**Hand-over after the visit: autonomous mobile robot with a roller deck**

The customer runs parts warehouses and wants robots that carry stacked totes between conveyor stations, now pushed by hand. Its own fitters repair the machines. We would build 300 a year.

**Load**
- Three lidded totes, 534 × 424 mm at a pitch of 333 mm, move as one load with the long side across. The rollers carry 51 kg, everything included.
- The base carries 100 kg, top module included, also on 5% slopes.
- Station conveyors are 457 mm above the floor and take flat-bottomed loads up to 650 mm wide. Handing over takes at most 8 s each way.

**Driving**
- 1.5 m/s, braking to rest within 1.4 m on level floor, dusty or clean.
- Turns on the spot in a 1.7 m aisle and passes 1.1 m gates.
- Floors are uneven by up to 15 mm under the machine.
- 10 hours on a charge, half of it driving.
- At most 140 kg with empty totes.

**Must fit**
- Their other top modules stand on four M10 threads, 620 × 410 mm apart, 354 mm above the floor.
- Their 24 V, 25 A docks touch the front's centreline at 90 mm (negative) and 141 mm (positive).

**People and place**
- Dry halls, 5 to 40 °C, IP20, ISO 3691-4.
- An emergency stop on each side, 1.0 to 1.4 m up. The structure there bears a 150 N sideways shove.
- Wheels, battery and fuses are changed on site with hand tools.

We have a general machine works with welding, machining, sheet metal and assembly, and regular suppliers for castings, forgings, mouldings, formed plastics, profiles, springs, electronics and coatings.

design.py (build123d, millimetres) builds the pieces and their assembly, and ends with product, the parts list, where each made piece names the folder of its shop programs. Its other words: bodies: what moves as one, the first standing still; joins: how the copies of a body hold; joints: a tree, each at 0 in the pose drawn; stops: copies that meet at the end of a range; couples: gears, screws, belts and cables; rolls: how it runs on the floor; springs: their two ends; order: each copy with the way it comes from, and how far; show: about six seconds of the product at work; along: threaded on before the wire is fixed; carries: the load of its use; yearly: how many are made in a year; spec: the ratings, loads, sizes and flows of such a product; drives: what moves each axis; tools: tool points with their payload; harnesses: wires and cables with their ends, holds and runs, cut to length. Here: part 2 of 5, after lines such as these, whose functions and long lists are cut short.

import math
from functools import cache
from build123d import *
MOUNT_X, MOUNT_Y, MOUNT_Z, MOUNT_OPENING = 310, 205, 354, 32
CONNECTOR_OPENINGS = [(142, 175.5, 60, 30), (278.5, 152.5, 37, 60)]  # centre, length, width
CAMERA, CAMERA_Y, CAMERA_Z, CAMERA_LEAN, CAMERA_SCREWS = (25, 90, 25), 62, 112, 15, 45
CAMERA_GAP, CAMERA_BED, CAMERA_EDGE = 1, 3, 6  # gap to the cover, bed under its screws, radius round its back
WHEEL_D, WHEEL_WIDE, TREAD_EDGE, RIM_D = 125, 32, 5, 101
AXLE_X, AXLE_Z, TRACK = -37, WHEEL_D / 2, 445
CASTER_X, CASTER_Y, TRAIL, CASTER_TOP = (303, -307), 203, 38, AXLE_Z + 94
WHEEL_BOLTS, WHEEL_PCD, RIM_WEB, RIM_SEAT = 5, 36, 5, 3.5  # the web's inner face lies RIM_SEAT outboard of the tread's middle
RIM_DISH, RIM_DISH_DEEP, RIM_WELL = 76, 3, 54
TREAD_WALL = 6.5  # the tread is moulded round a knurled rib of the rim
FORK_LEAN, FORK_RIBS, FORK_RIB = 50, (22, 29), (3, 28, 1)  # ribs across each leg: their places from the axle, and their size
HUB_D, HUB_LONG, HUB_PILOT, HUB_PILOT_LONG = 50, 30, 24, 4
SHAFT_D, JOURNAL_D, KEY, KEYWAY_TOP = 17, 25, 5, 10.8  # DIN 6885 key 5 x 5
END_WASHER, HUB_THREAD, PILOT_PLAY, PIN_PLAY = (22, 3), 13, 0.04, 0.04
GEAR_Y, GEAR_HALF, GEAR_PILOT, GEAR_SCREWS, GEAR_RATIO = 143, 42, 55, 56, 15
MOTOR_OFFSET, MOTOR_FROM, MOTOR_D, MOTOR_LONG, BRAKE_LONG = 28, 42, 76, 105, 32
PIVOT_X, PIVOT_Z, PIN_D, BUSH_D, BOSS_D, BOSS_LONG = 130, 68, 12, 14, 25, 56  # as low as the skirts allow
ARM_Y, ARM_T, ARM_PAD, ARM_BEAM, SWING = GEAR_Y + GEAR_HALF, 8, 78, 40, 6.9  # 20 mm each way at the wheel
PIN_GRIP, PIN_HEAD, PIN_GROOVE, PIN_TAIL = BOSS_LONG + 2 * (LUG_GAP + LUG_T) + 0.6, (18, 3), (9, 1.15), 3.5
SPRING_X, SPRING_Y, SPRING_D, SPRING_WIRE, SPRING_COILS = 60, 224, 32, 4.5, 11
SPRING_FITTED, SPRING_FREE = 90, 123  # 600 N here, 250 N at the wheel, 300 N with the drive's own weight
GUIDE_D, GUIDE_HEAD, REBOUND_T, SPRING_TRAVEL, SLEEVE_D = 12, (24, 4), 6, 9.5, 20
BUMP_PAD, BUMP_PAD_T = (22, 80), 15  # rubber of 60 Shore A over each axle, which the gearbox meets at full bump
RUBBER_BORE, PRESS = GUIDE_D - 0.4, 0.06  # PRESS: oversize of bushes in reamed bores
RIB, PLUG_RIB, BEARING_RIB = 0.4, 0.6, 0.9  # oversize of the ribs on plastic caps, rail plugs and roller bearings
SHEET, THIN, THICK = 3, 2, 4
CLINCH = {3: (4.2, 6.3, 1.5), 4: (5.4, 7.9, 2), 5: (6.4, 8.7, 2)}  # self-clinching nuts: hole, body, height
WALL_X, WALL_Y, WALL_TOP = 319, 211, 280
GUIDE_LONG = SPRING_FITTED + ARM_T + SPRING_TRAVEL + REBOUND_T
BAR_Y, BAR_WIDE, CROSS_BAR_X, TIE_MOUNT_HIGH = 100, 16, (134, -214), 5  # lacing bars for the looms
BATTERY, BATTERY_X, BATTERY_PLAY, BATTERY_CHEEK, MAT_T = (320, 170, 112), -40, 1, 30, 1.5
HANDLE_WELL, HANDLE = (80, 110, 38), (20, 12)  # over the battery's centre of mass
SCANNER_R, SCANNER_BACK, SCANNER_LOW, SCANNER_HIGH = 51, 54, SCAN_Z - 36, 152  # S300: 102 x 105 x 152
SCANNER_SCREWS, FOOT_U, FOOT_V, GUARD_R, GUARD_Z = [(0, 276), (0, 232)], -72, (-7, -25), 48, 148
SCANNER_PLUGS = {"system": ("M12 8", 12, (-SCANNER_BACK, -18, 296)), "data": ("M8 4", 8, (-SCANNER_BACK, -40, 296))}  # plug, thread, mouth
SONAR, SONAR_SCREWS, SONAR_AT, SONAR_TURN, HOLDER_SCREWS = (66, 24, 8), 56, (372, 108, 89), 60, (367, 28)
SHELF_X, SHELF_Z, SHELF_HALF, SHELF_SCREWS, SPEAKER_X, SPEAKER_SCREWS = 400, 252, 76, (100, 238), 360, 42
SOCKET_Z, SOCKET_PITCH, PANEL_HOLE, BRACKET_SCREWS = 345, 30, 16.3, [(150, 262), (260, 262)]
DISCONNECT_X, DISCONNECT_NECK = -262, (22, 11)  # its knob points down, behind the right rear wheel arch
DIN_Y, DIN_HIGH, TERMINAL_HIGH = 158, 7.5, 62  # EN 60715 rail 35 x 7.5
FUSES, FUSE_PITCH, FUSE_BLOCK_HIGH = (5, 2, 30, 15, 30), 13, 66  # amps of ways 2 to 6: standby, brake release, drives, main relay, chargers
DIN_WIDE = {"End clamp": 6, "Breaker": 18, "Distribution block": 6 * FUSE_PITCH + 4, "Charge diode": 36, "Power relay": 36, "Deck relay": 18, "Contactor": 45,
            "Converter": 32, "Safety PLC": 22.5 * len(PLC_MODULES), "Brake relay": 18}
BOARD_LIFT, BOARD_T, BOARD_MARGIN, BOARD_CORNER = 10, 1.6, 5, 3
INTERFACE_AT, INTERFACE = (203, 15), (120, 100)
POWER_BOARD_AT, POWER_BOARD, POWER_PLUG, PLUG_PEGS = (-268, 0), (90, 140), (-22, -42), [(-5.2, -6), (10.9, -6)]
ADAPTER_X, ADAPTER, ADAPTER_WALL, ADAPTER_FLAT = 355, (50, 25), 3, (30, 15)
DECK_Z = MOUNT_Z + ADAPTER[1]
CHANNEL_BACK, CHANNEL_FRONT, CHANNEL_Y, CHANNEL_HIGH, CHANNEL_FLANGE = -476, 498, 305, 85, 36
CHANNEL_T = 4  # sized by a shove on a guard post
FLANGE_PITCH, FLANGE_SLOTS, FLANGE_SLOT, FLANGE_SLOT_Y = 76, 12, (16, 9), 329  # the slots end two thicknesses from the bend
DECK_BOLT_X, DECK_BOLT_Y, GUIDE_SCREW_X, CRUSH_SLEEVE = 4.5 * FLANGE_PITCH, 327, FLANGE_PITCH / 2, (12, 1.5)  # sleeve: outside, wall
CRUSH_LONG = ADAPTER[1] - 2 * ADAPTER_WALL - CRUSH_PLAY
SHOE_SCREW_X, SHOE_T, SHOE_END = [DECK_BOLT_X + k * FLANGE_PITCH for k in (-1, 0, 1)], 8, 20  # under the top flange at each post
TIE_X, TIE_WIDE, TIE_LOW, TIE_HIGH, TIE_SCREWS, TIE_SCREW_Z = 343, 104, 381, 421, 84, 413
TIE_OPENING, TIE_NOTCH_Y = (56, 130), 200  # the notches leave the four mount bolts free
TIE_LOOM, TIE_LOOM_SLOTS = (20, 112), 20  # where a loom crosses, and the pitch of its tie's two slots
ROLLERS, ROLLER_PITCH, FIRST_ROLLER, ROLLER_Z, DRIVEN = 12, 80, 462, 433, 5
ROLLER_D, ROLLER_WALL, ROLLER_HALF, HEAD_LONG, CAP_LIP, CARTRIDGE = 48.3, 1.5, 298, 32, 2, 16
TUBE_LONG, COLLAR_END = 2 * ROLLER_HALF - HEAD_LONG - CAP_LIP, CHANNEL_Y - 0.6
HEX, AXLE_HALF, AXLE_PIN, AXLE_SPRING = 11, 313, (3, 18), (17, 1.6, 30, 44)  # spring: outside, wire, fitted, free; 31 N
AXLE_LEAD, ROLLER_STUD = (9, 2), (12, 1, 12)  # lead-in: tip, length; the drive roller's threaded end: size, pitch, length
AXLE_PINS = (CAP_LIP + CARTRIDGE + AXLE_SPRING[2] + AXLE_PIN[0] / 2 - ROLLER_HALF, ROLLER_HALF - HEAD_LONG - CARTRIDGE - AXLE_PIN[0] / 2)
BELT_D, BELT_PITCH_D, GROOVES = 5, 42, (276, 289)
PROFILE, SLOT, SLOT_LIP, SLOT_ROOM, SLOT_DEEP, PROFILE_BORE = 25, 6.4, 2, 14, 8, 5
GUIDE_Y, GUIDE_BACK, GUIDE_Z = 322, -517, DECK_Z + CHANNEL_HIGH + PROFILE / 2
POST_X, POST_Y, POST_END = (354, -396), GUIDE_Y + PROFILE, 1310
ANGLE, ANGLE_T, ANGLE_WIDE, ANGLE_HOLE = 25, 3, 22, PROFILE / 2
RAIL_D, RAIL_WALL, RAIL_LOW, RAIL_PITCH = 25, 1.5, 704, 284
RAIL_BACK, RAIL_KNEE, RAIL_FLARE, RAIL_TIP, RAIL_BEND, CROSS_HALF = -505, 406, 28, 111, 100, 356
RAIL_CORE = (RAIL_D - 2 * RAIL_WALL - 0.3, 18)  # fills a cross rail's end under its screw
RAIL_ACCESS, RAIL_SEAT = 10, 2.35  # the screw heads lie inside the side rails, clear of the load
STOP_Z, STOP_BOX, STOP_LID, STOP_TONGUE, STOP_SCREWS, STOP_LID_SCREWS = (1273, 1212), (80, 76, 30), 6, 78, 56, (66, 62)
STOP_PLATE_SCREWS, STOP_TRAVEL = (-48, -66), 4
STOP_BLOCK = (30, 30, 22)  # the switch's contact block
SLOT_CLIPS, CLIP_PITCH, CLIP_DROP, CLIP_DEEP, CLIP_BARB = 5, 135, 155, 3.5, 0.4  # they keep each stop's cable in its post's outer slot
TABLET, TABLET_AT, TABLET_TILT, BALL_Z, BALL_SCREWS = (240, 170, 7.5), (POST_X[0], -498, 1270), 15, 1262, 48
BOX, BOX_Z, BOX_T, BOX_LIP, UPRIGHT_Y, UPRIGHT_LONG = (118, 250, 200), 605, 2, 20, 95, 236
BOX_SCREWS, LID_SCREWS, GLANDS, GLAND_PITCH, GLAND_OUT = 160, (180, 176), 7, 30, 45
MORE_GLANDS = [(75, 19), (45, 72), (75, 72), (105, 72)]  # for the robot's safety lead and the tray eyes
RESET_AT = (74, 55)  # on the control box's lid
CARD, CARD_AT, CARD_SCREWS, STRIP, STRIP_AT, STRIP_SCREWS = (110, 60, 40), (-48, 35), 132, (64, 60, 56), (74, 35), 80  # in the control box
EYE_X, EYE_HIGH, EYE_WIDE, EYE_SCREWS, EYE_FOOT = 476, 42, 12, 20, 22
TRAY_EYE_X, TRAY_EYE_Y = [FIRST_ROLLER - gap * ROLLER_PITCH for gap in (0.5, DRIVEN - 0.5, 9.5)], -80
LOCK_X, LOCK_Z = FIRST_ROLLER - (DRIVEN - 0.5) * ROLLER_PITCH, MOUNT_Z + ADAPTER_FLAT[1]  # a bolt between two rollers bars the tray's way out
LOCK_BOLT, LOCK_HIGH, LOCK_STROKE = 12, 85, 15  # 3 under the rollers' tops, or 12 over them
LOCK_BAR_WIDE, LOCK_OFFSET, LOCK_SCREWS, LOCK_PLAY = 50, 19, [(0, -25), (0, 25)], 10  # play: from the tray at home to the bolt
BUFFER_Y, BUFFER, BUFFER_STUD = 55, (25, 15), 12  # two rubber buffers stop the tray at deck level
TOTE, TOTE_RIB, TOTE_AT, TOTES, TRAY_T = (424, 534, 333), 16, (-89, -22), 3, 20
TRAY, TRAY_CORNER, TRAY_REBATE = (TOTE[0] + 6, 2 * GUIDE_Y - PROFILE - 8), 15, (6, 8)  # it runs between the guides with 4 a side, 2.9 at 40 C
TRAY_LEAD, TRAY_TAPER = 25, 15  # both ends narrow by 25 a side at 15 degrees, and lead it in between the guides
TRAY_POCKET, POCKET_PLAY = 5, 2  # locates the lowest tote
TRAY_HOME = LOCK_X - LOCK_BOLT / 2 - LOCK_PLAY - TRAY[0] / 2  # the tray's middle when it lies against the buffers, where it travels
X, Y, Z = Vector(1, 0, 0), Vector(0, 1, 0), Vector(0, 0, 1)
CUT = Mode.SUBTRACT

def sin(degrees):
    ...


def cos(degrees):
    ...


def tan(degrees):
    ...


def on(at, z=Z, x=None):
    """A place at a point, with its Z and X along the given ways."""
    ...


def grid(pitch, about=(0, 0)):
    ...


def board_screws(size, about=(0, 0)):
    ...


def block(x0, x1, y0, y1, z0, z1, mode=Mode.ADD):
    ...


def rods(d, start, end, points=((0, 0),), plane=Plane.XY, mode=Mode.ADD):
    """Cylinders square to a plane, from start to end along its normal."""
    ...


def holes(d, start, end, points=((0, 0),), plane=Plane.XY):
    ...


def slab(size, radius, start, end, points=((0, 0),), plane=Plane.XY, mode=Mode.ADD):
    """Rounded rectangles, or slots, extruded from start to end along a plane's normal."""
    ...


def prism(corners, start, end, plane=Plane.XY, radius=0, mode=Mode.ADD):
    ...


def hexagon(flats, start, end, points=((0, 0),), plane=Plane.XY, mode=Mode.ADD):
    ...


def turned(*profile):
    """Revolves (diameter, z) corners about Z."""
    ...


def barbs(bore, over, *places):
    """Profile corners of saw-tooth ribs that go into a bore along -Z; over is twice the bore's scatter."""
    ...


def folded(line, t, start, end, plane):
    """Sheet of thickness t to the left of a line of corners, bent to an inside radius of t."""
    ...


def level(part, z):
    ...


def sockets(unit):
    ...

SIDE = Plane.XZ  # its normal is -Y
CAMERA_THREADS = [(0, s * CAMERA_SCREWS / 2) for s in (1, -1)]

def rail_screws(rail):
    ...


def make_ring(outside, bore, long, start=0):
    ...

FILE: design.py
TOP_SOCKETS = [(x + s * SOCKET_PITCH / 2 * (long > wide), y + s * SOCKET_PITCH / 2 * (long < wide)) for x, y, long, wide in CONNECTOR_OPENINGS for s in (-1, 1)]


def make_connector_plate():
    with BuildPart() as p:
        folded([(WALL_Y, WALL_TOP - 30), (WALL_Y, SOCKET_Z), (150, SOCKET_Z)], THIN, 105, 284, Plane.YZ)
        slab((56, 70), 4, SOCKET_Z - THIN, SOCKET_Z, [(274, 150)])
        holes(PANEL_HOLE, SOCKET_Z - THIN, SOCKET_Z, TOP_SOCKETS)
        holes(5.5, -WALL_Y, THIN - WALL_Y, BRACKET_SCREWS, SIDE)
    return p.part


# ---- Drive units
def make_swing_arm():
    """Drawn about the wheel's axis."""
    pivot = (PIVOT_X - AXLE_X, PIVOT_Z - AXLE_Z)
    with BuildPart() as p:
        with BuildSketch() as s:
            RectangleRounded(ARM_PAD, ARM_PAD, 10)
            SlotCenterPoint((pivot[0] / 2, pivot[1] / 2), pivot, ARM_BEAM)
            fillet([v for v in s.vertices() if abs(v.X - ARM_PAD / 2) < 0.01 and abs(v.Y) < ARM_PAD / 2 - 11], 4)
        extrude(amount=ARM_T / 2, both=True)
        holes(GEAR_PILOT + 0.3, -ARM_T, ARM_T)
        holes(6.6, -ARM_T, ARM_T, grid((GEAR_SCREWS,) * 2))
        holes(BOSS_D + 0.3, -ARM_T, ARM_T, [pivot])
    return p.part


def make_arm_boss():
    """Flush with the arm's inner face, and welded on the outer side only."""
    with BuildPart() as p:
        add(make_ring(BOSS_D, BUSH_D, BOSS_LONG))
        chamfer(p.edges().filter_by(GeomType.CIRCLE), 0.5)
    return p.part


def make_spring_seat():
    half = SPRING_D / 2 + 2
    with BuildPart() as p:
        block(-half, half, ARM_Y + ARM_T - SPRING_Y, 0, 0, ARM_T)
        rods(2 * half, 0, ARM_T)
        holes(GUIDE_D + 5, 0, ARM_T)
    return p.part


def make_pivot_bush():
    with BuildPart() as p:
        turned((PIN_D + 0.04, 1), (20, 1), (20, 0), (BUSH_D + PRESS, 0), (BUSH_D + PRESS, -13.5), (BUSH_D - 0.6, -14), (PIN_D + 0.04, -14))
    return p.part


def make_pivot_pin():
    (head, high), (groove, wide), d, tip = PIN_HEAD, PIN_GROOVE, PIN_D - PIN_PLAY, PIN_GRIP + PIN_TAIL
    with BuildPart() as p:
        turned((0, -high), (head, -high), (head, 0), (d, 0), (d, PIN_GRIP), (groove, PIN_GRIP), (groove, PIN_GRIP + wide),
               (d, PIN_GRIP + wide), (d, tip - 0.8), (d - 1.6, tip), (0, tip))  # groove for DIN 6799 size 9
    return p.part


def make_wheel_spring():
    return make_ring(SPRING_D, SPRING_D - 2 * SPRING_WIRE, SPRING_FITTED)


GUIDE_THREAD = 17


def make_spring_guide():
    head, high = GUIDE_HEAD
    with BuildPart() as p:
        turned((0, -high), (head, -high), (head, 0), (GUIDE_D, 0), (GUIDE_D, GUIDE_LONG - 0.5), (GUIDE_D - 1, GUIDE_LONG), (0, GUIDE_LONG))
        holes(8, GUIDE_LONG - GUIDE_THREAD, GUIDE_LONG)
        holes(6.8, GUIDE_LONG - GUIDE_THREAD - 4, GUIDE_LONG)
    return p.part


def make_bump_sleeve():
    return make_ring(SLEEVE_D, RUBBER_BORE, SPRING_FITTED - SPRING_TRAVEL)


def make_bump_pad():
    with BuildPart() as p:
        slab(BUMP_PAD, 2, -BUMP_PAD_T, 0)
    return p.part


def make_rebound_washer():
    return make_ring(GUIDE_HEAD[0], RUBBER_BORE, REBOUND_T)


WHEEL_HOLES = [(WHEEL_PCD / 2 * cos(180 + 360 * k / WHEEL_BOLTS), WHEEL_PCD / 2 * sin(180 + 360 * k / WHEEL_BOLTS)) for k in range(WHEEL_BOLTS)]


def make_wheel_hub():
    """Z points outboard from the face that the rim bears on."""
    pilot = HUB_PILOT - PILOT_PLAY
    with BuildPart() as p:
        turned((SHAFT_D + 1, -HUB_LONG), (HUB_D, -HUB_LONG), (HUB_D, -0.5), (HUB_D - 1, 0), (pilot, 0), (pilot, HUB_PILOT_LONG - 0.5),
               (pilot - 1, HUB_PILOT_LONG), (SHAFT_D, HUB_PILOT_LONG), (SHAFT_D, 0.5 - HUB_LONG))
        block(0, KEYWAY_TOP, -KEY / 2, KEY / 2, -HUB_LONG, HUB_PILOT_LONG, CUT)
        holes(5, -HUB_THREAD, 0, WHEEL_HOLES)
        holes(4.2, -HUB_THREAD - 2.4, 0, WHEEL_HOLES)
    return p.part


RIM_IN, RIM_OUT = -WHEEL_WIDE / 2 - RIM_SEAT, WHEEL_WIDE / 2 - RIM_SEAT
RIM_RIB_D = WHEEL_D - 2 * TREAD_WALL


def make_wheel_rim():
    dish, near, far = RIM_OUT - RIM_DISH_DEEP, RIM_IN + TREAD_WALL, RIM_OUT - TREAD_WALL
    with BuildPart() as p:
        turned((RIM_WELL, RIM_IN), (RIM_D, RIM_IN), (RIM_D, near), (RIM_RIB_D, near), (RIM_RIB_D, far), (RIM_D, far), (RIM_D, RIM_OUT),
               (RIM_DISH + 2 * RIM_DISH_DEEP, RIM_OUT), (RIM_DISH, dish), (RIM_WELL, dish),
               (RIM_WELL, RIM_WEB), (HUB_PILOT, RIM_WEB), (HUB_PILOT, 0.5), (HUB_PILOT + 1, 0), (RIM_WELL, 0))
        holes(5.5, 0, RIM_WEB, WHEEL_HOLES)
    return p.part


def make_tyre():
    with BuildPart() as p:
        rods(WHEEL_D, RIM_IN, RIM_OUT)
        fillet(p.edges().filter_by(GeomType.CIRCLE), TREAD_EDGE)
        holes(RIM_D, RIM_IN, RIM_OUT)
        holes(RIM_RIB_D, RIM_IN + TREAD_WALL, RIM_OUT - TREAD_WALL)
    return p.part


def make_end_washer():
    return make_ring(END_WASHER[0], 6.6, END_WASHER[1])


HUB_FACE = TRACK / 2 + RIM_SEAT - GEAR_Y  # from the gearbox's middle
KEY_AT, KEY_LONG = HUB_FACE - 13, 25


def make_gearbox():
    """Drawn about the output axis, Z; both flanks are alike, so that it serves left and right."""
    with BuildPart() as p:
        slab((MOTOR_FROM + 64, 107), 9, -GEAR_HALF, GEAR_HALF, [(MOTOR_FROM / 2 - 32, 13.5)])
        rods(GEAR_PILOT, -GEAR_HALF - 3, GEAR_HALF + 3)
        holes(74, -20, 20)
        holes(40, -GEAR_HALF, GEAR_HALF)
        for s in (1, -1):
            holes(47, s * 24, s * (GEAR_HALF + 3))
            holes(6, s * (GEAR_HALF - 14), s * GEAR_HALF, grid((GEAR_SCREWS,) * 2))
        holes(16, 0, MOTOR_FROM, [(MOTOR_OFFSET, 0)], Plane.YZ)
    return p.part


def make_output_shaft():
    shoulder, tip = HUB_FACE - HUB_LONG, HUB_FACE + HUB_PILOT_LONG - 0.5
    with BuildPart() as p:
        turned((0, -36), (JOURNAL_D, -36), (JOURNAL_D, -24), (30, -24), (30, -18), (70, -18), (70, -7.5), (30, -7.5), (30, 24), (JOURNAL_D, 24),
               (JOURNAL_D, shoulder), (SHAFT_D - 0.02, shoulder), (SHAFT_D - 0.02, tip - 0.5), (SHAFT_D - 1, tip), (0, tip))
        slab((KEY, KEY_LONG), KEY, SHAFT_D / 2 - 3, SHAFT_D, [(0, KEY_AT)], Plane.YZ, CUT)
        holes(6, tip - 18, tip)
    return p.part


def make_shaft_key():
    with BuildPart() as p:
        slab((KEY, KEY_LONG), KEY, SHAFT_D / 2 - 3, SHAFT_D / 2 + 2, [(0, KEY_AT)], Plane.YZ)
    return p.part


def make_pinion():
    with BuildPart() as p:
        rods(14, -32, 0)
    return p.part


def make_motor_stator():
    """Z runs from the gearbox's flange toward the pivot."""
    with BuildPart() as p:
        turned((12.1, 0), (MOTOR_D, 0), (MOTOR_D, MOTOR_LONG - 2), (MOTOR_D - 4, MOTOR_LONG), (12.1, MOTOR_LONG), (12.1, MOTOR_LONG - 12),
               (41, MOTOR_LONG - 12), (41, 12), (12.1, 12))
    return p.part


def make_motor_rotor():
    with BuildPart() as p:
        rods(12, 0, MOTOR_LONG + BRAKE_LONG + 12)
        rods(40, 16, MOTOR_LONG - 16)
        rods(46, MOTOR_LONG + 3, MOTOR_LONG + 7)  # the brake's friction disc
    return p.part


def make_motor_brake():
    with BuildPart() as p:
        turned((50, 0), (60, 0), (60, BRAKE_LONG), (14, BRAKE_LONG), (14, 7.3), (50, 7.3))
    return p.part


def make_motor_encoder():
    with BuildPart() as p:
        turned((14, 0), (52, 0), (52, 16), (48, 18), (0, 18), (0, 14), (14, 14))
    return p.part


# ---- Casters: the origin is on the floor under the swivel, and the wheel trails toward -X
def make_caster_race():
    with BuildPart() as p:
        turned((0, CASTER_TOP - 22), (24, CASTER_TOP - 22), (24, CASTER_TOP - 19), (16, CASTER_TOP - 19), (16, CASTER_TOP - 11), (54, CASTER_TOP - 11),
               (54, CASTER_TOP - 6), (0, CASTER_TOP - 6))
        hexagon(36, CASTER_TOP - 6, CASTER_TOP)
        rods(12, CASTER_TOP, CASTER_TOP + 12)
    return p.part


def make_caster_fork():
    crown, leg = CASTER_TOP - 11.05, WHEEL_WIDE / 2 + 2
    with BuildPart() as p:
        with BuildSketch(SIDE) as s:
            Polygon((24, crown - 2), (-26, crown - 2), (-30, 112), (-TRAIL - 24, AXLE_Z - 4), (-TRAIL + 2, AXLE_Z - 24), (24, 108), align=None)
            fillet(s.vertices().filter_by(lambda v: v.Y < 120), 14)
        extrude(amount=leg + 5, both=True)
        block(-100, 100, -leg, leg, 0, WHEEL_D + 4, CUT)
        rods(58, WHEEL_D + 4, crown)
        holes(16.1, 0, crown)
        holes(26, WHEEL_D, CASTER_TOP - 18.95)
        rods(12, -leg, leg, [(-TRAIL, AXLE_Z)], SIDE)
        for side in (1, -1):
            rods(19, side * (leg + 5), side * (leg + 7), [(-TRAIL, AXLE_Z)], SIDE)
            with Locations(*[Pos(-TRAIL, side * (leg + 5), AXLE_Z) * Rot(X=90) * Rot(Z=FORK_LEAN) * Pos(along, 0) for along in FORK_RIBS]):
                Box(*FORK_RIB[:2], 2 * FORK_RIB[2])
            prism([(0, 124), (0, 99), (-18, 103)], side * (leg + 4), side * (leg + 5), SIDE, 1, CUT)  # swage
    return p.part


def make_caster_wheel():
    half = WHEEL_WIDE / 2
    with BuildPart() as p:
        rods(WHEEL_D, -half, half)
        fillet(p.edges().filter_by(GeomType.CIRCLE), 9)
        turned((0, -half - 1.9), (84, -half - 1.9), (98, -half), (98, half), (84, half + 1.9), (0, half + 1.9))  # thread guards
        holes(12.1, -WHEEL_WIDE, WHEEL_WIDE)
        add([make_ring(84, 78, 1, z) for z in (half + 1, -half - 2)], mode=CUT)  # a seam round each guard
    return p.part


# ---- Bought sensors and electrics
def make_scanner():
    """Hung head down: X points out of the corner. The window is the cone from 22 to 48 over its cap."""
    low, neck, top = SCANNER_LOW, SCANNER_LOW + 56, SCANNER_LOW + SCANNER_HIGH
    with BuildPart() as p:
        turned((0, low), (86, low), (90, low + 3), (92, low + 18), (90, low + 18), (90, low + 20), (92, low + 20), (92, low + 22), (68, low + 48),
               (68, low + 50), (96, low + 52), (2 * SCANNER_R, neck), (2 * SCANNER_R, top), (0, top))
        block(-SCANNER_BACK, 0, -SCANNER_R, SCANNER_R, neck, top)
        chamfer(level(p, top), 3)
        holes(5, -SCANNER_BACK, 9 - SCANNER_BACK, SCANNER_SCREWS, Plane.YZ)
        for _, size, (x, *at) in SCANNER_PLUGS.values():
            holes(size, x, x + 9, [at], Plane.YZ)
            rods(size - 4, x, x + 9, [at], Plane.YZ)
    return p.part


def make_camera():
    with BuildPart() as p:
        slab(CAMERA[:2], CAMERA[0] / 2, 0, CAMERA[2])
        fillet(level(p, 0), CAMERA_EDGE)
        holes(9, CAMERA[2] - 1, CAMERA[2], [(0, y) for y in (-32, -18, 10, 32)])
        holes(3, 0, 5, CAMERA_THREADS)
        sockets("Camera")
    return p.part


def make_sonar():
    cans = [(-12.5, 0), (12.5, 0)]
    with BuildPart() as p:
        slab(SONAR[:2], 3, 0, SONAR[2])
        rods(16, 0, 19, cans)
        holes(13, 18, 19, cans)
        slab((10, 4), 2, 0, SONAR[2] + 3.5, [(0, 9)])  # crystal
        holes(3.4, 0, SONAR[2], [(s * SONAR_SCREWS / 2, 0) for s in (1, -1)])
        sockets("Sonar")
    return p.part


def make_loudspeaker():
    with BuildPart() as p:
        slab((52, 52), 5, 0, 2)
        turned((0, 2), (46, 2), (28, 11), (28, 20), (0, 20))
        holes(42, 0, 1.5)
        holes(3.4, 0, 2, grid((SPEAKER_SCREWS,) * 2))
    return p.part


def make_battery():
    with BuildPart() as p:
        slab(BATTERY[:2], 6, 0, BATTERY[2])
        chamfer(level(p, 0) + level(p, BATTERY[2]), 3)  # leads it through the plate, both ways
        slab(HANDLE_WELL[:2], 12, BATTERY[2] - HANDLE_WELL[2], BATTERY[2], mode=CUT)
        slab(HANDLE, 4, -HANDLE_WELL[1] / 2, HANDLE_WELL[1] / 2, [(0, BATTERY[2] - HANDLE[1] / 2)], SIDE)
        sockets("Battery")
    return p.part


def make_cased_unit(unit, size, screws, fins=0):
    """A case on a 4 mm flange with clearance holes for M4."""
    long, wide, high = size
    with BuildPart() as p:
        slab((long, wide), 5, 0, high)
        holes(13, 4, high, screws)
        slab([max(2 * abs(screws[0][k]) + 12, size[k]) for k in (0, 1)], 5, 0, 4)
        holes(4.5, 0, 4, screws)
        if fins:
            with Locations((0, wide / 4, high)), GridLocations(8, 0, fins, 1):
                Box(4, wide / 2, 10, mode=CUT)
        sockets(unit)
    return p.part


def make_din_rail(rail):
    centre, long = rail
    with BuildPart() as p:
        half = [(13.5, 0), (13.5, DIN_HIGH - 1), (17.5, DIN_HIGH - 1), (17.5, DIN_HIGH), (12.5, DIN_HIGH), (12.5, 1)]
        prism(half + [(-y, z) for y, z in reversed(half)], -long / 2, long / 2, Plane.YZ)
        holes(5.5, 0, 1, [(x - centre, 0) for x in rail_screws(rail)])
    return p.part


DIN_FOOT = [(17.5, 0), (17.5, -1), (16.9, -1), (17.5, -4)]  # hooks under the lips of an EN 60715 rail


def make_din_unit(unit, high, handle=0):
    """A unit on the top-hat rail: its origin is on the rail's top."""
    with BuildPart() as p:
        half = [*DIN_FOOT, (45, -4), (45, TERMINAL_HIGH), (22.5, TERMINAL_HIGH), (22.5, high)]
        prism(half + [(-y, z) for y, z in reversed(half)], -DIN_WIDE[unit] / 2, DIN_WIDE[unit] / 2, Plane.YZ)
        if handle:
            slab((10, handle), 3, high, high + 10)
        sockets(unit)
    return p.part


def make_end_clamp():
    with BuildPart() as p:
        half = [*DIN_FOOT, (24, -4), (24, 14), (14, 28)]
        prism(half + [(-y, z) for y, z in reversed(half)], -DIN_WIDE["End clamp"] / 2, DIN_WIDE["End clamp"] / 2, Plane.YZ)
    return p.part


FUSE_SEATS = [(FUSE_PITCH * (k - 1.5), 0) for k in range(len(FUSES))]


def make_distribution_block():
    """Way 1 is the feed; each other plus terminal lies behind its own blade fuse (ISO 8820-3)."""
    with BuildPart() as p:
        add(make_din_unit("Distribution block", FUSE_BLOCK_HIGH))
        slab((5, 19), 1, FUSE_BLOCK_HIGH, FUSE_BLOCK_HIGH + 8, FUSE_SEATS)
    return p.part


def make_disconnect_switch():
    """It stands on the main plate in line with the rail's units, and its origin is as high as theirs."""
    neck, long = DISCONNECT_NECK
    with BuildPart() as p:
        slab((36, 90), 3, -DIN_HIGH, TERMINAL_HIGH)
        rods(neck, -DIN_HIGH - long, -DIN_HIGH)
        holes(10.1, -DIN_HIGH - long, 0)
        holes(14.2, -3.6, -0.4)
        sockets("Disconnect switch")
    return p.part


def make_disconnect_knob():
    with BuildPart() as p:
        rods(10, 0, 15)
        rods(14, 15, 18)
        rods(19, -3, 0)
        slab((19, 7), 3.5, -15, -3)
    return p.part


def make_panel_socket():
    """An M12 push-pull socket (IEC 61076-2-010) with an M16 x 1.5 body; z = 0 is the panel's face."""
    with BuildPart() as p:
        hexagon(19, 0, 4)
        rods(16, -10, 0)
        rods(14, 4, 13)
        holes(12, 4, 13)
        rods(8, 4, 12.5)
    return p.part


def make_dust_cap():
    with BuildPart() as p:
        turned((0, 0), (9, 0), (9, -7), (11.5, -7), (12 + RIB, -5), (12, -5), (12, 0), (17, 0), (17, 4), (15, 5), (0, 5))
        slab((12, 3), 1, 5, 18)  # pull tab
    return p.part


def make_power_button():
    with BuildPart() as p:
        turned((0, -16), (16, -16), (16, 0), (24, 0), (22, 3), (15, 3), (15, 2), (0, 2))
    return p.part


def make_gland(bore):
    """Drawn with its seal closed on the cable."""
    with BuildPart() as p:
        hexagon(19, 0, 4)
        turned((0, -8), (16, -8), (16, 4), (18, 4), (18, 16), (13, 21), (0, 21))
        holes(bore, -8, 21)
    return p.part


def make_grommet(hole):
    with BuildPart() as p:
        turned((hole - 5, -2), (hole + 2.5, -2), (hole + 2.5, 0), (hole, 0), (hole, SHEET), (hole + 6, SHEET), (hole + 6, SHEET + 2), (hole - 5, SHEET + 2))
    return p.part


def make_tie_mount():
    """The loom lies along X on its bridge."""
    with BuildPart() as p:
        slab((19, 9), 1.5, 0, 1.2)
        block(-4.5, 4.5, -2.5, 2.5, 1.2, TIE_MOUNT_HIGH)
        block(-2.5, 2.5, -2.5, 2.5, 1.2, TIE_MOUNT_HIGH - 1.5, CUT)
    return p.part


def make_board(size):
    with BuildPart() as p:
        slab(size, BOARD_CORNER, 0, BOARD_T)
        holes(3.2, 0, BOARD_T, board_screws(size))
    return p.part


def make_interface_board():
    return make_board(INTERFACE)


def make_power_board():
    with BuildPart() as p:
        add(make_board(POWER_BOARD))
        holes(3, 0, BOARD_T, PLUG_PEGS, Plane((*POWER_PLUG, 0)))
    return p.part


def make_board_spacer():
    with BuildPart() as p:
        hexagon(5.5, 0, BOARD_LIFT)
        rods(3, -5, 0)
        holes(3, BOARD_LIFT - 7, BOARD_LIFT)
    return p.part


# ---- Roller deck
ADAPTER_HALF = CHANNEL_Y + CHANNEL_FLANGE


def make_adapter_tube():
    wide, high = ADAPTER
    with BuildPart() as p:
        block(-wide / 2, wide / 2, -ADAPTER_HALF, ADAPTER_HALF, 0, high)
        block(ADAPTER_WALL - wide / 2, wide / 2 - ADAPTER_WALL, -ADAPTER_HALF, ADAPTER_HALF, ADAPTER_WALL, high - ADAPTER_WALL, CUT)
        holes(9, 0, high, [(DECK_BOLT_X - ADAPTER_X, s * DECK_BOLT_Y) for s in (1, -1)])
    return p.part


def make_adapter_bar():
    (wide, high), half = ADAPTER_FLAT, ADAPTER_X - ADAPTER[0] / 2
    with BuildPart() as p:
        block(-half, half, -wide / 2, wide / 2, 0, high)
        holes(11, 0, high, [(s * MOUNT_X, 0) for s in (1, -1)])
    return p.part


LOCK_BAR_HALF = MOUNT_Y - ADAPTER_FLAT[0] / 2
EYE_FEET = [x + EYE_WIDE / 2 - EYE_FOOT for x in TRAY_EYE_X]
LOCK_BAR_THREADS = [*LOCK_SCREWS, (EYE_FEET[1] - LOCK_X + LOCK_OFFSET, TRAY_EYE_Y)]
TIE_EYE_THREADS = [(EYE_FEET[0] - TIE_X, TRAY_EYE_Y), (-EYE_FEET[2] - TIE_X, -TRAY_EYE_Y)]  # the front tie uses the first, the rear tie the second


def make_lock_bar():
    wide, high = LOCK_BAR_WIDE, ADAPTER_FLAT[1]
    with BuildPart() as p:
        block(-wide / 2, wide / 2, -LOCK_BAR_HALF, LOCK_BAR_HALF, 0, high)
        holes(5, 0, high, LOCK_BAR_THREADS)
    return p.part


def make_load_lock():
    with BuildPart() as p:
        slab((48, 64), 6, 0, 5, [(-6, 0)])
        turned((0, 5), (34, 5), (34, 46), (20, 48), (20, LOCK_HIGH - 2), (0, LOCK_HIGH - 2))
        holes(LOCK_BOLT + 0.1, 30, LOCK_HIGH)
        holes(5.5, 0, 5, LOCK_SCREWS, Plane((-LOCK_OFFSET, 0, 0)))
    return p.part


def make_lock_bolt():
    with BuildPart() as p:
        rods(LOCK_BOLT, 30, LOCK_HIGH)
        chamfer(level(p, LOCK_HIGH), 0.5)
    return p.part


def make_crush_sleeve():
    outside, wall = CRUSH_SLEEVE
    return make_ring(outside, outside - 2 * wall, CRUSH_LONG)


def make_tube_cap():
    with BuildPart() as p:
        slab(ADAPTER, 2, 0, 3)
        slab([v - 2 * ADAPTER_WALL for v in ADAPTER], 1, -7, 0)
        for z in (-5.5, -3):
            slab([v - 2 * ADAPTER_WALL + RIB for v in ADAPTER], 1.2, z, z + 0.8)
    return p.part


ROLLER_X = [FIRST_ROLLER - k * ROLLER_PITCH for k in range(ROLLERS)]
WEB_SCREWS = [(a * TIE_X + b * TIE_SCREWS / 2, TIE_SCREW_Z - DECK_Z) for a in (1, -1) for b in (1, -1)]
TOP_SCREWS = [(x, GUIDE_Y - CHANNEL_Y) for x in (GUIDE_SCREW_X, *SHOE_SCREW_X, *(-v for v in SHOE_SCREW_X))]


def make_left_channel():
    """y = 0 is the web's inner face, z = 0 the underside."""
    with BuildPart() as p:
        folded([(CHANNEL_FLANGE, CHANNEL_HIGH), (0, CHANNEL_HIGH), (0, 0), (CHANNEL_FLANGE, 0)], CHANNEL_T, CHANNEL_BACK, CHANNEL_FRONT, Plane.YZ)
        hexagon(HEX + 0.3, -CHANNEL_T, 0, [(x, ROLLER_Z - DECK_Z) for x in ROLLER_X], SIDE, CUT)
        holes(5.5, -CHANNEL_T, 0, WEB_SCREWS, SIDE)
        slab((12, 24), 6, -CHANNEL_T, 0, [(s * TIE_X, 29) for s in (1, -1)], SIDE, CUT)
        slab(FLANGE_SLOT[::-1], 5, 0, CHANNEL_T, [((k - (FLANGE_SLOTS - 1) / 2) * FLANGE_PITCH, FLANGE_SLOT_Y - CHANNEL_Y) for k in range(FLANGE_SLOTS)],
             mode=CUT)
        top = dict(start=CHANNEL_HIGH - CHANNEL_T, end=CHANNEL_HIGH)
        posts = [(x, POST_Y - CHANNEL_Y) for x in POST_X]
        slab((PROFILE, PROFILE), 1.5, points=posts, **top)  # an ear under each post
        holes(6.6, points=posts, **top)
        holes(5.5, points=TOP_SCREWS, **top)
    return p.part


def make_right_channel():
    with BuildPart() as p:
        add(make_left_channel().mirror(Plane.XZ))
    return p.part


def make_post_shoe(post):
    """Takes the post's end screw, and spreads its moment along the channel's top flange."""
    x, near, far = abs(POST_X[post]), SHOE_SCREW_X[0] - SHOE_END, SHOE_SCREW_X[-1] + SHOE_END
    inner, edge, outer = CHANNEL_Y + 2 * CHANNEL_T, CHANNEL_Y + CHANNEL_FLANGE, POST_Y + PROFILE / 2
    with BuildPart() as p:
        prism([(near, inner), (far, inner), (far, edge), (x + 34, edge), (x + 16, outer), (x - 16, outer), (x - 34, edge), (near, edge)], -SHOE_T / 2,
              SHOE_T / 2, radius=4)
        holes(6, -SHOE_T, SHOE_T, [(v, GUIDE_Y) for v in SHOE_SCREW_X])
        holes(7, -SHOE_T, SHOE_T, [(x, POST_Y)])
    return p.part


def make_front_shoe():
    return make_post_shoe(0)


def make_rear_shoe():
    return make_post_shoe(1)


def make_cross_tie():
    """X points to the deck's nearer end. A ring spanner reaches the mount bolts under the rollers, and they rise through the notches."""
    web, (tongue, y) = dict(start=TIE_LOW, end=TIE_LOW + SHEET), TIE_EYE_THREADS[0]
    with BuildPart() as p:
        folded([(-CHANNEL_Y, TIE_HIGH), (-CHANNEL_Y, TIE_LOW), (CHANNEL_Y, TIE_LOW), (CHANNEL_Y, TIE_HIGH)], SHEET, -TIE_WIDE / 2, TIE_WIDE / 2, Plane.YZ)
        holes(CLINCH[5][0], -CHANNEL_Y, CHANNEL_Y, [(s * TIE_SCREWS / 2, TIE_SCREW_Z) for s in (1, -1)], SIDE)
        slab(TIE_OPENING, TIE_OPENING[0] / 2, mode=CUT, **web)
        slab((2 * TIE_OPENING[0], TIE_OPENING[1]), 20, points=[(-TIE_WIDE / 2, s * TIE_NOTCH_Y) for s in (1, -1)], mode=CUT, **web)
        slab((8, 4), 2, points=[(TIE_LOOM[0], a * TIE_LOOM[1] + b * TIE_LOOM_SLOTS / 2) for a in (1, -1) for b in (1, -1)], mode=CUT, **web)
        slab((40, 26), 5, points=[(tongue, y)], **web)  # carries the front tray eye
        holes(CLINCH[5][0], points=TIE_EYE_THREADS, **web)
    return p.part


# A roller's pieces are drawn along Z; +Z is the belt end.
def make_roller_tube():
    return make_ring(ROLLER_D, ROLLER_D - 2 * ROLLER_WALL, TUBE_LONG)

def make_roller_axle():
    tip, long = AXLE_LEAD
    with BuildPart() as p:
        turned((0, -AXLE_HALF), (tip, -AXLE_HALF), (tip + 2 * long, long - AXLE_HALF), (tip + 2 * long, AXLE_HALF - long), (tip, AXLE_HALF), (0, AXLE_HALF))
        hexagon(HEX, -AXLE_HALF, AXLE_HALF, mode=Mode.INTERSECT)
        holes(AXLE_PIN[0], -HEX, HEX, [(0, z) for z in AXLE_PINS], SIDE)
    return p.part


def make_axle_spring():
    outside, wire, fitted, _ = AXLE_SPRING
    return make_ring(outside, outside - 2 * wire, fitted)


def belt_grooves():
    with BuildSketch(Plane.XZ) as grooves:
        with Locations(*[(BELT_PITCH_D / 2 + BELT_D / 2, z) for z in GROOVES]):
            SlotCenterToCenter(BELT_D, BELT_D)
    revolve(grooves.sketch, Axis.Z, mode=CUT)


def make_bearing_housing(lip):
    """A conveyor bearing's plastic housing, with two barbs for the tube; the long one carries the belt grooves."""
    tube_end, bore = ROLLER_HALF - lip, ROLLER_D - 2 * ROLLER_WALL
    with BuildPart() as p:
        turned((20.1, tube_end - CARTRIDGE), (bore - 2, tube_end - CARTRIDGE), (bore, tube_end - CARTRIDGE + 1),
               *barbs(bore, BEARING_RIB, tube_end - 13, tube_end - 11), (bore, tube_end), (ROLLER_D, tube_end), (ROLLER_D, ROLLER_HALF),
               (20.1, ROLLER_HALF), (20.1, ROLLER_HALF - 3.9), (26.1, ROLLER_HALF - 3.9), (26.1, ROLLER_HALF - 13.1), (20.1, ROLLER_HALF - 13.1))
        if lip == HEAD_LONG:
            belt_grooves()
    return p.part


def make_bearing_core(lip):
    start = ROLLER_HALF - lip - CARTRIDGE
    with BuildPart() as p:
        rods(20, start, COLLAR_END)
        rods(26, ROLLER_HALF - 13, ROLLER_HALF - 4)
        hexagon(HEX + 0.1, start, CHANNEL_Y, mode=CUT)
    return p.part


def make_drive_roller_shell():
    bore = ROLLER_D - 2 * ROLLER_WALL
    with BuildPart() as p:
        turned((20.1, -ROLLER_HALF), (ROLLER_D, -ROLLER_HALF), (ROLLER_D, ROLLER_HALF), (20.1, ROLLER_HALF), (20.1, 250), (bore, 250), (bore, -280),
               (20.1, -280))
        belt_grooves()
    return p.part


def make_drive_roller_motor():
    """The fixed shaft with the motor and the planetary gear. A nut on its threaded hexagon draws its shoulder against the web."""
    size, _, long = ROLLER_STUD
    with BuildPart() as p:
        rods(size, CHANNEL_Y, CHANNEL_Y + long)
        hexagon(HEX, CHANNEL_Y, CHANNEL_Y + long, mode=Mode.INTERSECT)
        rods(20, -COLLAR_END, CHANNEL_Y)
        rods(43, 100, 249.9)
        rods(40, 30, 100)
        hexagon(HEX, -AXLE_HALF, 0)
    return p.part


def make_round_belt():
    with BuildPart() as p:
        for s in (1, -1):
            with BuildSketch(Plane.YZ.offset(s * ROLLER_PITCH / 2)):
                with Locations((-s * BELT_PITCH_D / 2, 0)):
                    Circle(BELT_D / 2)
            revolve(axis=Axis((s * ROLLER_PITCH / 2, 0, 0), Z), revolution_arc=180)
        rods(BELT_D, -ROLLER_PITCH / 2, ROLLER_PITCH / 2, [(s * BELT_PITCH_D / 2, 0) for s in (1, -1)], Plane.YZ)
    return p.part


@cache
def profile_section():
    """25 series T-slot profile."""
    face = PROFILE / 2
    half = [(face, SLOT / 2), (face - SLOT_LIP, SLOT / 2), (face - SLOT_LIP, SLOT_ROOM / 2), (face - 4, SLOT_ROOM / 2), (face - SLOT_DEEP, 3)]
    with BuildSketch() as s:
        RectangleRounded(PROFILE, PROFILE, 1.5)
        with PolarLocations(0, 4):
            Polygon(*half, *[(x, -y) for x, y in reversed(half)], align=None, mode=CUT)
        Circle(PROFILE_BORE / 2, mode=CUT)
    return s.sketch


def make_profile(long):
    with BuildPart() as p:
        extrude(profile_section(), long)
    return p.part


SIDE_GUIDE_LONG, END_BAR_LONG, GUARD_POST_LONG = CHANNEL_FRONT - GUIDE_BACK, 2 * GUIDE_Y - PROFILE, POST_END - GUIDE_Z + PROFILE / 2
END_THREAD, POST_THREAD = 18, 22
BUFFER_ARM_LONG = TRAY_HOME - TRAY[0] / 2 - BUFFER[1] - GUIDE_BACK - PROFILE


def make_side_guide():
    with BuildPart() as p:
        add(make_profile(SIDE_GUIDE_LONG))
        holes(SLOT, -PROFILE, PROFILE, [(0, PROFILE / 2)], Plane.YZ)
    return p.part


def make_end_bar():
    with BuildPart() as p:
        add(make_profile(END_BAR_LONG))
        holes(6, 0, END_THREAD)
        holes(6, END_BAR_LONG - END_THREAD, END_BAR_LONG)
        holes(SLOT, -PROFILE, PROFILE, [(0, END_BAR_LONG / 2 + s * UPRIGHT_Y) for s in (1, -1)], Plane.YZ)
        holes(SLOT, -PROFILE, PROFILE, [(0, END_BAR_LONG / 2 + s * BUFFER_Y) for s in (1, -1)], SIDE)
    return p.part


def make_guard_post(long=GUARD_POST_LONG, deep=POST_THREAD):
    with BuildPart() as p:
        add(make_profile(long))
        holes(6, 0, deep)
    return p.part


def make_box_upright():
    return make_guard_post(UPRIGHT_LONG, END_THREAD)


def make_buffer_arm():
    with BuildPart() as p:
        add(make_guard_post(BUFFER_ARM_LONG, END_THREAD))
        holes(6, BUFFER_ARM_LONG - END_THREAD, BUFFER_ARM_LONG)
    return p.part


def make_load_buffer():
    with BuildPart() as p:
        rods(BUFFER[0], 0, BUFFER[1])
        fillet(level(p, BUFFER[1]), 1)
        rods(6, -BUFFER_STUD, 0)
    return p.part


def make_profile_cap():
    with BuildPart() as p:
        slab((PROFILE, PROFILE), 1.5, 0, 3)
        turned((0, -6), (PROFILE_BORE, -6), *barbs(PROFILE_BORE, RIB, -4, -2), (PROFILE_BORE, 0), (0, 0))
    return p.part


def make_corner_angle():
    with BuildPart() as p:
        prism([(0, 0), (ANGLE, 0), (ANGLE, ANGLE_T), (ANGLE_T, ANGLE_T), (ANGLE_T, ANGLE), (0, ANGLE)], -ANGLE_WIDE / 2, ANGLE_WIDE / 2)
        holes(5.5, -ANGLE_T, 0, [(ANGLE_HOLE, 0)], SIDE)
        holes(5.5, 0, ANGLE_T, [(ANGLE_HOLE, 0)], Plane.YZ)
    return p.part


def make_slot_nut():
    """z = 0 is the profile's face, and X runs along the slot."""
    with BuildPart() as p:
        half = [(3, -0.4), (3, -SLOT_LIP), (5.5, -SLOT_LIP), (5.5, -4.8), (4.3, -6)]
        prism(half + [(-y, z) for y, z in reversed(half)], -7, 7, Plane.YZ)
        holes(5, -6, 0)
    return p.part


def make_slot_clip():
    """Drawn about the cable, Z; it opens toward +Y, and its barbs catch behind the slot's lips."""
    catch = CLIP_DEEP - SLOT_LIP
    half = [(SLOT / 2, CLIP_DEEP), (SLOT / 2, catch), (SLOT / 2 + CLIP_BARB, catch), (SLOT / 2 - CLIP_BARB, -CLIP_DEEP)]
    with BuildPart() as p:
        prism([(-x, y) for x, y in half] + half[::-1], -6, 6)
        holes(4.9, -6, 6)
        block(-1.5, 1.5, 0, CLIP_DEEP, -6, 6, CUT)
    return p.part


def make_side_rail():
    """Its front end flares outward to lead the load in."""
    with BuildPart() as p:
        with BuildLine():
            FilletPolyline((RAIL_BACK, 0), (RAIL_KNEE, 0), (RAIL_KNEE + RAIL_TIP * cos(RAIL_FLARE), RAIL_TIP * sin(RAIL_FLARE)), radius=RAIL_BEND)
        with BuildSketch(Plane.YZ.offset(RAIL_BACK)):
            Circle(RAIL_D / 2)
            Circle(RAIL_D / 2 - RAIL_WALL, mode=CUT)
        sweep()
        holes(5.5, -RAIL_D, 0, [(x, 0) for x in POST_X], SIDE)
        holes(RAIL_ACCESS, 0, RAIL_D, [(x, 0) for x in POST_X], SIDE)
    return p.part


def make_cross_rail():
    with BuildPart() as p:
        rods(RAIL_D, -CROSS_HALF, CROSS_HALF)
        holes(RAIL_D - 2 * RAIL_WALL, -CROSS_HALF, CROSS_HALF)
        holes(5.5, -RAIL_D, RAIL_D, [(0, s * POST_Y) for s in (1, -1)], Plane.YZ)
    return p.part


def make_rail_plug():
    bore = RAIL_D - 2 * RAIL_WALL
    with BuildPart() as p:
        turned((0, 0), (bore - 4, 0), (bore - 4, -12), (bore - 1, -12), (bore, -11), *barbs(bore, PLUG_RIB, -8, -4), (bore, 0), (RAIL_D, 0), (RAIL_D, 2),
               (RAIL_D - 3, 3), (0, 3))
    return p.part


def make_rail_core():
    d, long = RAIL_CORE
    with BuildPart() as p:
        turned((0, -long), (d - 2, -long), (d, 1 - long), (d, 0), (RAIL_D, 0), (RAIL_D, 3), (0, 3))
        holes(5.5, -d, d, [(0, POST_Y - CROSS_HALF)], Plane.YZ)
    return p.part


STOP_BOX_SCREWS = [(s * STOP_SCREWS / 2, 0) for s in (1, -1)]


def make_stop_plate():
    x, y = STOP_BOX[0] / 2, STOP_BOX[1] / 2
    with BuildPart() as p:
        prism([(x, y), (-x, y), (-x, -y - 10), (-PROFILE / 2, -STOP_TONGUE), (PROFILE / 2, -STOP_TONGUE), (x, -y - 10)], 0, SHEET, radius=4)
        holes(5.5, 0, SHEET, [(0, z) for z in STOP_PLATE_SCREWS])
        holes(CLINCH[4][0], 0, SHEET, STOP_BOX_SCREWS)
    return p.part


STOP_GLAND = (0, -STOP_BOX[1] / 2 - 4, 19)


def make_stop_box():
    wide, high, deep = STOP_BOX
    with BuildPart() as p:
        slab((wide, high), 5, 0, deep)
        slab((wide - 6, high - 6), 3, 3, deep, mode=CUT)
        rods(10, 0, deep, grid(STOP_LID_SCREWS))
        holes(3, deep - 10, deep, grid(STOP_LID_SCREWS))
        holes(4.5, 0, 3, STOP_BOX_SCREWS)
        hexagon(14, high / 2, -STOP_GLAND[1], [STOP_GLAND[::2]], SIDE)
        holes(5, 0, -STOP_GLAND[1], [STOP_GLAND[::2]], SIDE)
    return p.part


def make_stop_lid():
    with BuildPart() as p:
        slab(STOP_BOX[:2], 5, 0, STOP_LID)
        fillet(level(p, STOP_LID), 2)
        holes(3.4, 0, STOP_LID, grid(STOP_LID_SCREWS))
        holes(6.5, 3, STOP_LID, grid(STOP_LID_SCREWS))
        holes(22, 0, STOP_LID)  # IEC 60947-5-1 mounting hole
    return p.part


def make_stop_switch():
    with BuildPart() as p:
        slab(STOP_BLOCK[:2], 2, -STOP_BLOCK[2], 0)
        turned((0, 0), (22, 0), (22, STOP_LID), (30, STOP_LID), (30, STOP_LID + 14), (0, STOP_LID + 14))
        holes(16.1, STOP_LID - STOP_TRAVEL, STOP_LID + 14)
    return p.part


def make_stop_button():
    with BuildPart() as p:
        turned((0, 0), (16, 0), (16, 14 + STOP_TRAVEL), (30, 14 + STOP_TRAVEL), (40, 24), (40, 36), (0, 36))
        fillet(level(p, 36).filter_by(GeomType.CIRCLE), 6)
    return p.part


def make_tablet():
    with BuildPart() as p:
        slab(TABLET[:2], 12, 0, TABLET[2])
        slab((200, 150), 1, TABLET[2] - 1, TABLET[2], mode=CUT)
        holes(11, TABLET[2] - 0.5, TABLET[2], [(110, 0)])
        holes(3, TABLET[2] - 0.5, TABLET[2], [(-110, 0)])  # camera
    return p.part


def make_tablet_screen():
    with BuildPart() as p:
        slab((200, 150), 1, TABLET[2] - 1, TABLET[2])
    return p.part


BALL_D, BALL_OUT, BALL_SQUEEZE = 25, 28, 0.4


def make_tablet_cradle():
    long, high, thick = TABLET
    with BuildPart() as p:
        slab((long + 14, high + 8), 16, -6, thick + 2)
        slab((long, high), 12, 0, thick, mode=CUT)
        slab((long - 1.2, high - 1.2), 11.4, thick, thick + 2, mode=CUT)
        block(24 - long / 2, long / 2 - 24, -high, high, 0, thick + 2, CUT)
        slab((long - 48, 80), 8, -6, 0, [(0, s * high / 2) for s in (1, -1)], mode=CUT)
        turned((0, -6), (56, -6), (56, -10), (13, -12), (13, -BALL_OUT - 6), (0, -BALL_OUT - 6))
    return p.part


def make_rubber_ball():
    with BuildPart() as p:
        Sphere(BALL_D / 2)
        holes(13, 0, BALL_D)
    return p.part


def make_ball_base():
    with BuildPart() as p:
        slab((PROFILE, BALL_SCREWS + 16), 8, 0, SHEET)
        rods(13, 0, BALL_OUT)
        holes(5.5, 0, SHEET, [(0, s * BALL_SCREWS / 2) for s in (1, -1)])
    return p.part


TABLET_PLACE = Pos(TABLET_AT) * Rot(X=90 - TABLET_TILT)
BALL_PLACE = on((POST_X[0], -POST_Y - PROFILE / 2, BALL_Z), -Y)
BALLS = [(BALL_PLACE * Pos(Z=BALL_OUT)).position, (TABLET_PLACE * Pos(Z=-BALL_OUT - 6)).position]
BALL_SPAN, JAW, JAW_GAP, KNOB_STUD = (BALLS[1] - BALLS[0]).length, (36, 30), 3, 34


def make_socket_arm(side=-1, bore=6):
    """One jaw of the double socket; the wing knob draws the two onto both balls."""
    with BuildPart() as p:
        slab(JAW, 11, -5, BALL_SPAN + 5)
        block(side * JAW_GAP / 2, -side * JAW[0], -JAW[1], JAW[1], -BALL_D, BALL_SPAN + BALL_D, CUT)
        with Locations((0, 0, 0), (0, 0, BALL_SPAN)):
            Sphere((BALL_D - BALL_SQUEEZE) / 2, mode=CUT)
        holes(bore, -JAW[0], JAW[0], [(0, BALL_SPAN / 2)], Plane.YZ)
    return p.part


def make_socket_jaw():
    return make_socket_arm(1, 6.6)


def make_wing_knob():
    with BuildPart() as p:
        rods(6, -KNOB_STUD, 0)
        rods(14, 0, 12)
        slab((10, 48), 5, 10, 26)
    return p.part


# The control box is drawn on its back: X across, Y up, Z away from the uprights.
GLANDS_AT = [*[((k - (GLANDS - 1) / 2) * GLAND_PITCH, GLAND_OUT) for k in range(GLANDS)], *MORE_GLANDS]
BOX_UNIT_SCREWS = [(at[0] + s * pitch / 2, at[1]) for at, pitch in ((CARD_AT, CARD_SCREWS), (STRIP_AT, STRIP_SCREWS)) for s in (1, -1)]


def make_control_box():
    deep, wide, high = BOX
    y = high / 2
    with BuildPart() as p:
        folded([(BOX_LIP - y, deep), (-y, deep), (-y, 0), (y, 0), (y, deep), (y - BOX_LIP, deep)], BOX_T, -wide / 2, wide / 2, Plane.YZ)
        holes(5.5, 0, BOX_T, grid((2 * UPRIGHT_Y, BOX_SCREWS)))
        holes(CLINCH[4][0], 0, BOX_T, BOX_UNIT_SCREWS)
        holes(CLINCH[4][0], deep - BOX_T, deep, grid(LID_SCREWS))
        holes(PANEL_HOLE, y - BOX_T, y, GLANDS_AT, SIDE)
    return p.part


def make_box_lid():
    deep, wide, high = BOX
    x = wide / 2 + BOX_T
    with BuildPart() as p:
        folded([(-x, 0), (-x, deep), (x, deep), (x, 0)], BOX_T, -high / 2, high / 2, SIDE)
        holes(4.5, deep, deep + BOX_T, grid(LID_SCREWS))
        holes(PANEL_HOLE, deep, deep + BOX_T, [RESET_AT])
    return p.part


EYE_THREADS = [(0, EYE_HIGH - 6 - k * EYE_SCREWS) for k in (0, 1)]


def make_eye_bracket():
    """x = 0 is the face that the sensor lies on."""
    with BuildPart() as p:
        folded([(-EYE_FOOT - 10, 0), (SHEET, 0), (SHEET, EYE_HIGH)], SHEET, -11, 11, SIDE)
        holes(5.5, 0, SHEET, [(-EYE_FOOT, 0)])
        holes(3, 0, SHEET, EYE_THREADS, Plane.YZ)
    return p.part


def eye_housing():
    slab((22, 32), 2, -EYE_WIDE, 0, [(-1, EYE_HIGH - 16)], Plane.YZ)
    holes(3.4, -EYE_WIDE, 0, EYE_THREADS, Plane.YZ)


def make_photo_eye():
    """Looks across the deck's mouth for totes that stand out over it."""
    with BuildPart() as p:
        eye_housing()
        rods(9, 12, 13, [(-EYE_WIDE / 2, EYE_HIGH - 12)], SIDE)
        slab((6, 12), 3, EYE_HIGH, EYE_HIGH + 2, [(-EYE_WIDE / 2, -3)])  # signal lamp
    return p.part


def make_tray_eye():
    with BuildPart() as p:
        eye_housing()
        rods(9, EYE_HIGH, EYE_HIGH + 1, [(-EYE_WIDE / 2, 0)])
    return p.part


# ---- The load
def tray_outline(half):
    x, knee = TRAY[0] / 2, TRAY[0] / 2 - TRAY_LEAD / tan(TRAY_TAPER)
    side = [(x, half - TRAY_LEAD), (knee, half), (-knee, half), (-x, half - TRAY_LEAD)]
    return side + [(-u, -v) for u, v in side]


def make_tray():
    with BuildPart() as p:
        prism(tray_outline(TRAY[1] / 2 - TRAY_REBATE[0]), 0, TRAY_REBATE[1], radius=TRAY_CORNER)
        prism(tray_outline(TRAY[1] / 2), TRAY_REBATE[1], TRAY_T, radius=TRAY_CORNER)
        slab([v - 2 * (TOTE_RIB - POCKET_PLAY) for v in TOTE[:2]], 10, TRAY_T - TRAY_POCKET, TRAY_T, [(0, TOTE_AT[1])], mode=CUT)
    return p.part


def make_tote():
    long, wide, pitch = TOTE
    x, y, top = long / 2, wide / 2, pitch - 3
    with BuildPart() as p:
        for z, thick in ((16, 4), (42, 4), (137, 4), (254, 4)):
            slab((long, wide), 14, z, z + thick)
        block(-x, x, -173, 173, 0, top, CUT)
        block(-86, 86, -y, y, 0, 200, CUT)
        for z, thick in ((306, 4), (top - 5, 5)):
            slab((long, wide), 14, z, z + thick)
        block(-70, 70, -y, y, 254, 266)  # hand grips
        for s in (1, -1):
            prism([(-y, top), (-y, 254), (TOTE_RIB - y, 137), (y - TOTE_RIB, 137), (y, 254), (y, top)], s * 70, s * 74, Plane.YZ)
            block(s * 86, s * 90, 6 - y, y - 6, 16, 137)
            block(s * 90, s * (x - 20), 2 - y, y - 2, 16, 46)
            block(s * (x - 22), s * (x - 18), -y, y, 137, top)
            block(-x, x, s * 173, s * 177, 16, top)
            block(-x, x, s * (y - 26), s * (y - 22), 137, top)
        slab((62, 44), 3, 13 - y, y - 13, [(0, 196)], SIDE)  # card holders
        slab((50, 32), 2, 13 - y, y - 13, [(0, 196)], SIDE, CUT)
        slab((long - 2 * TOTE_RIB, wide - 2 * TOTE_RIB), 8, 0, top)
        block(10 - x, x - 10, -173, 173, 122, top)
        block(9 - x, x - 9, -173, 173, 254, 258)
        slab((long - 2 * TOTE_RIB - 5, wide - 2 * TOTE_RIB - 5), 5.5, 3, top, mode=CUT)
    return p.part


def make_tote_lid():
    long, wide, _ = TOTE
    with BuildPart() as p:
        slab((long, wide), 14, -3, 4)
        slab((long - 12, wide - 12), 12, 4, 15.5)
        slab((long - 2 * TOTE_RIB + 2, wide - 2 * TOTE_RIB + 2), 9, 0, 16, mode=CUT)
    return p.part


# ---- Standard parts
CAP_HEADS = {3: (5.5, 2.5), 4: (7, 3), 5: (8.5, 4), 6: (10, 5), 8: (13, 6), 10: (16, 8)}  # ISO 4762: head, key
BUTTON_HEADS = {4: (7.6, 2.2, 2.5), 5: (9.5, 2.75, 3), 6: (10.5, 3.3, 4), 8: (14, 4.4, 5)}  # ISO 7380: head, height, key
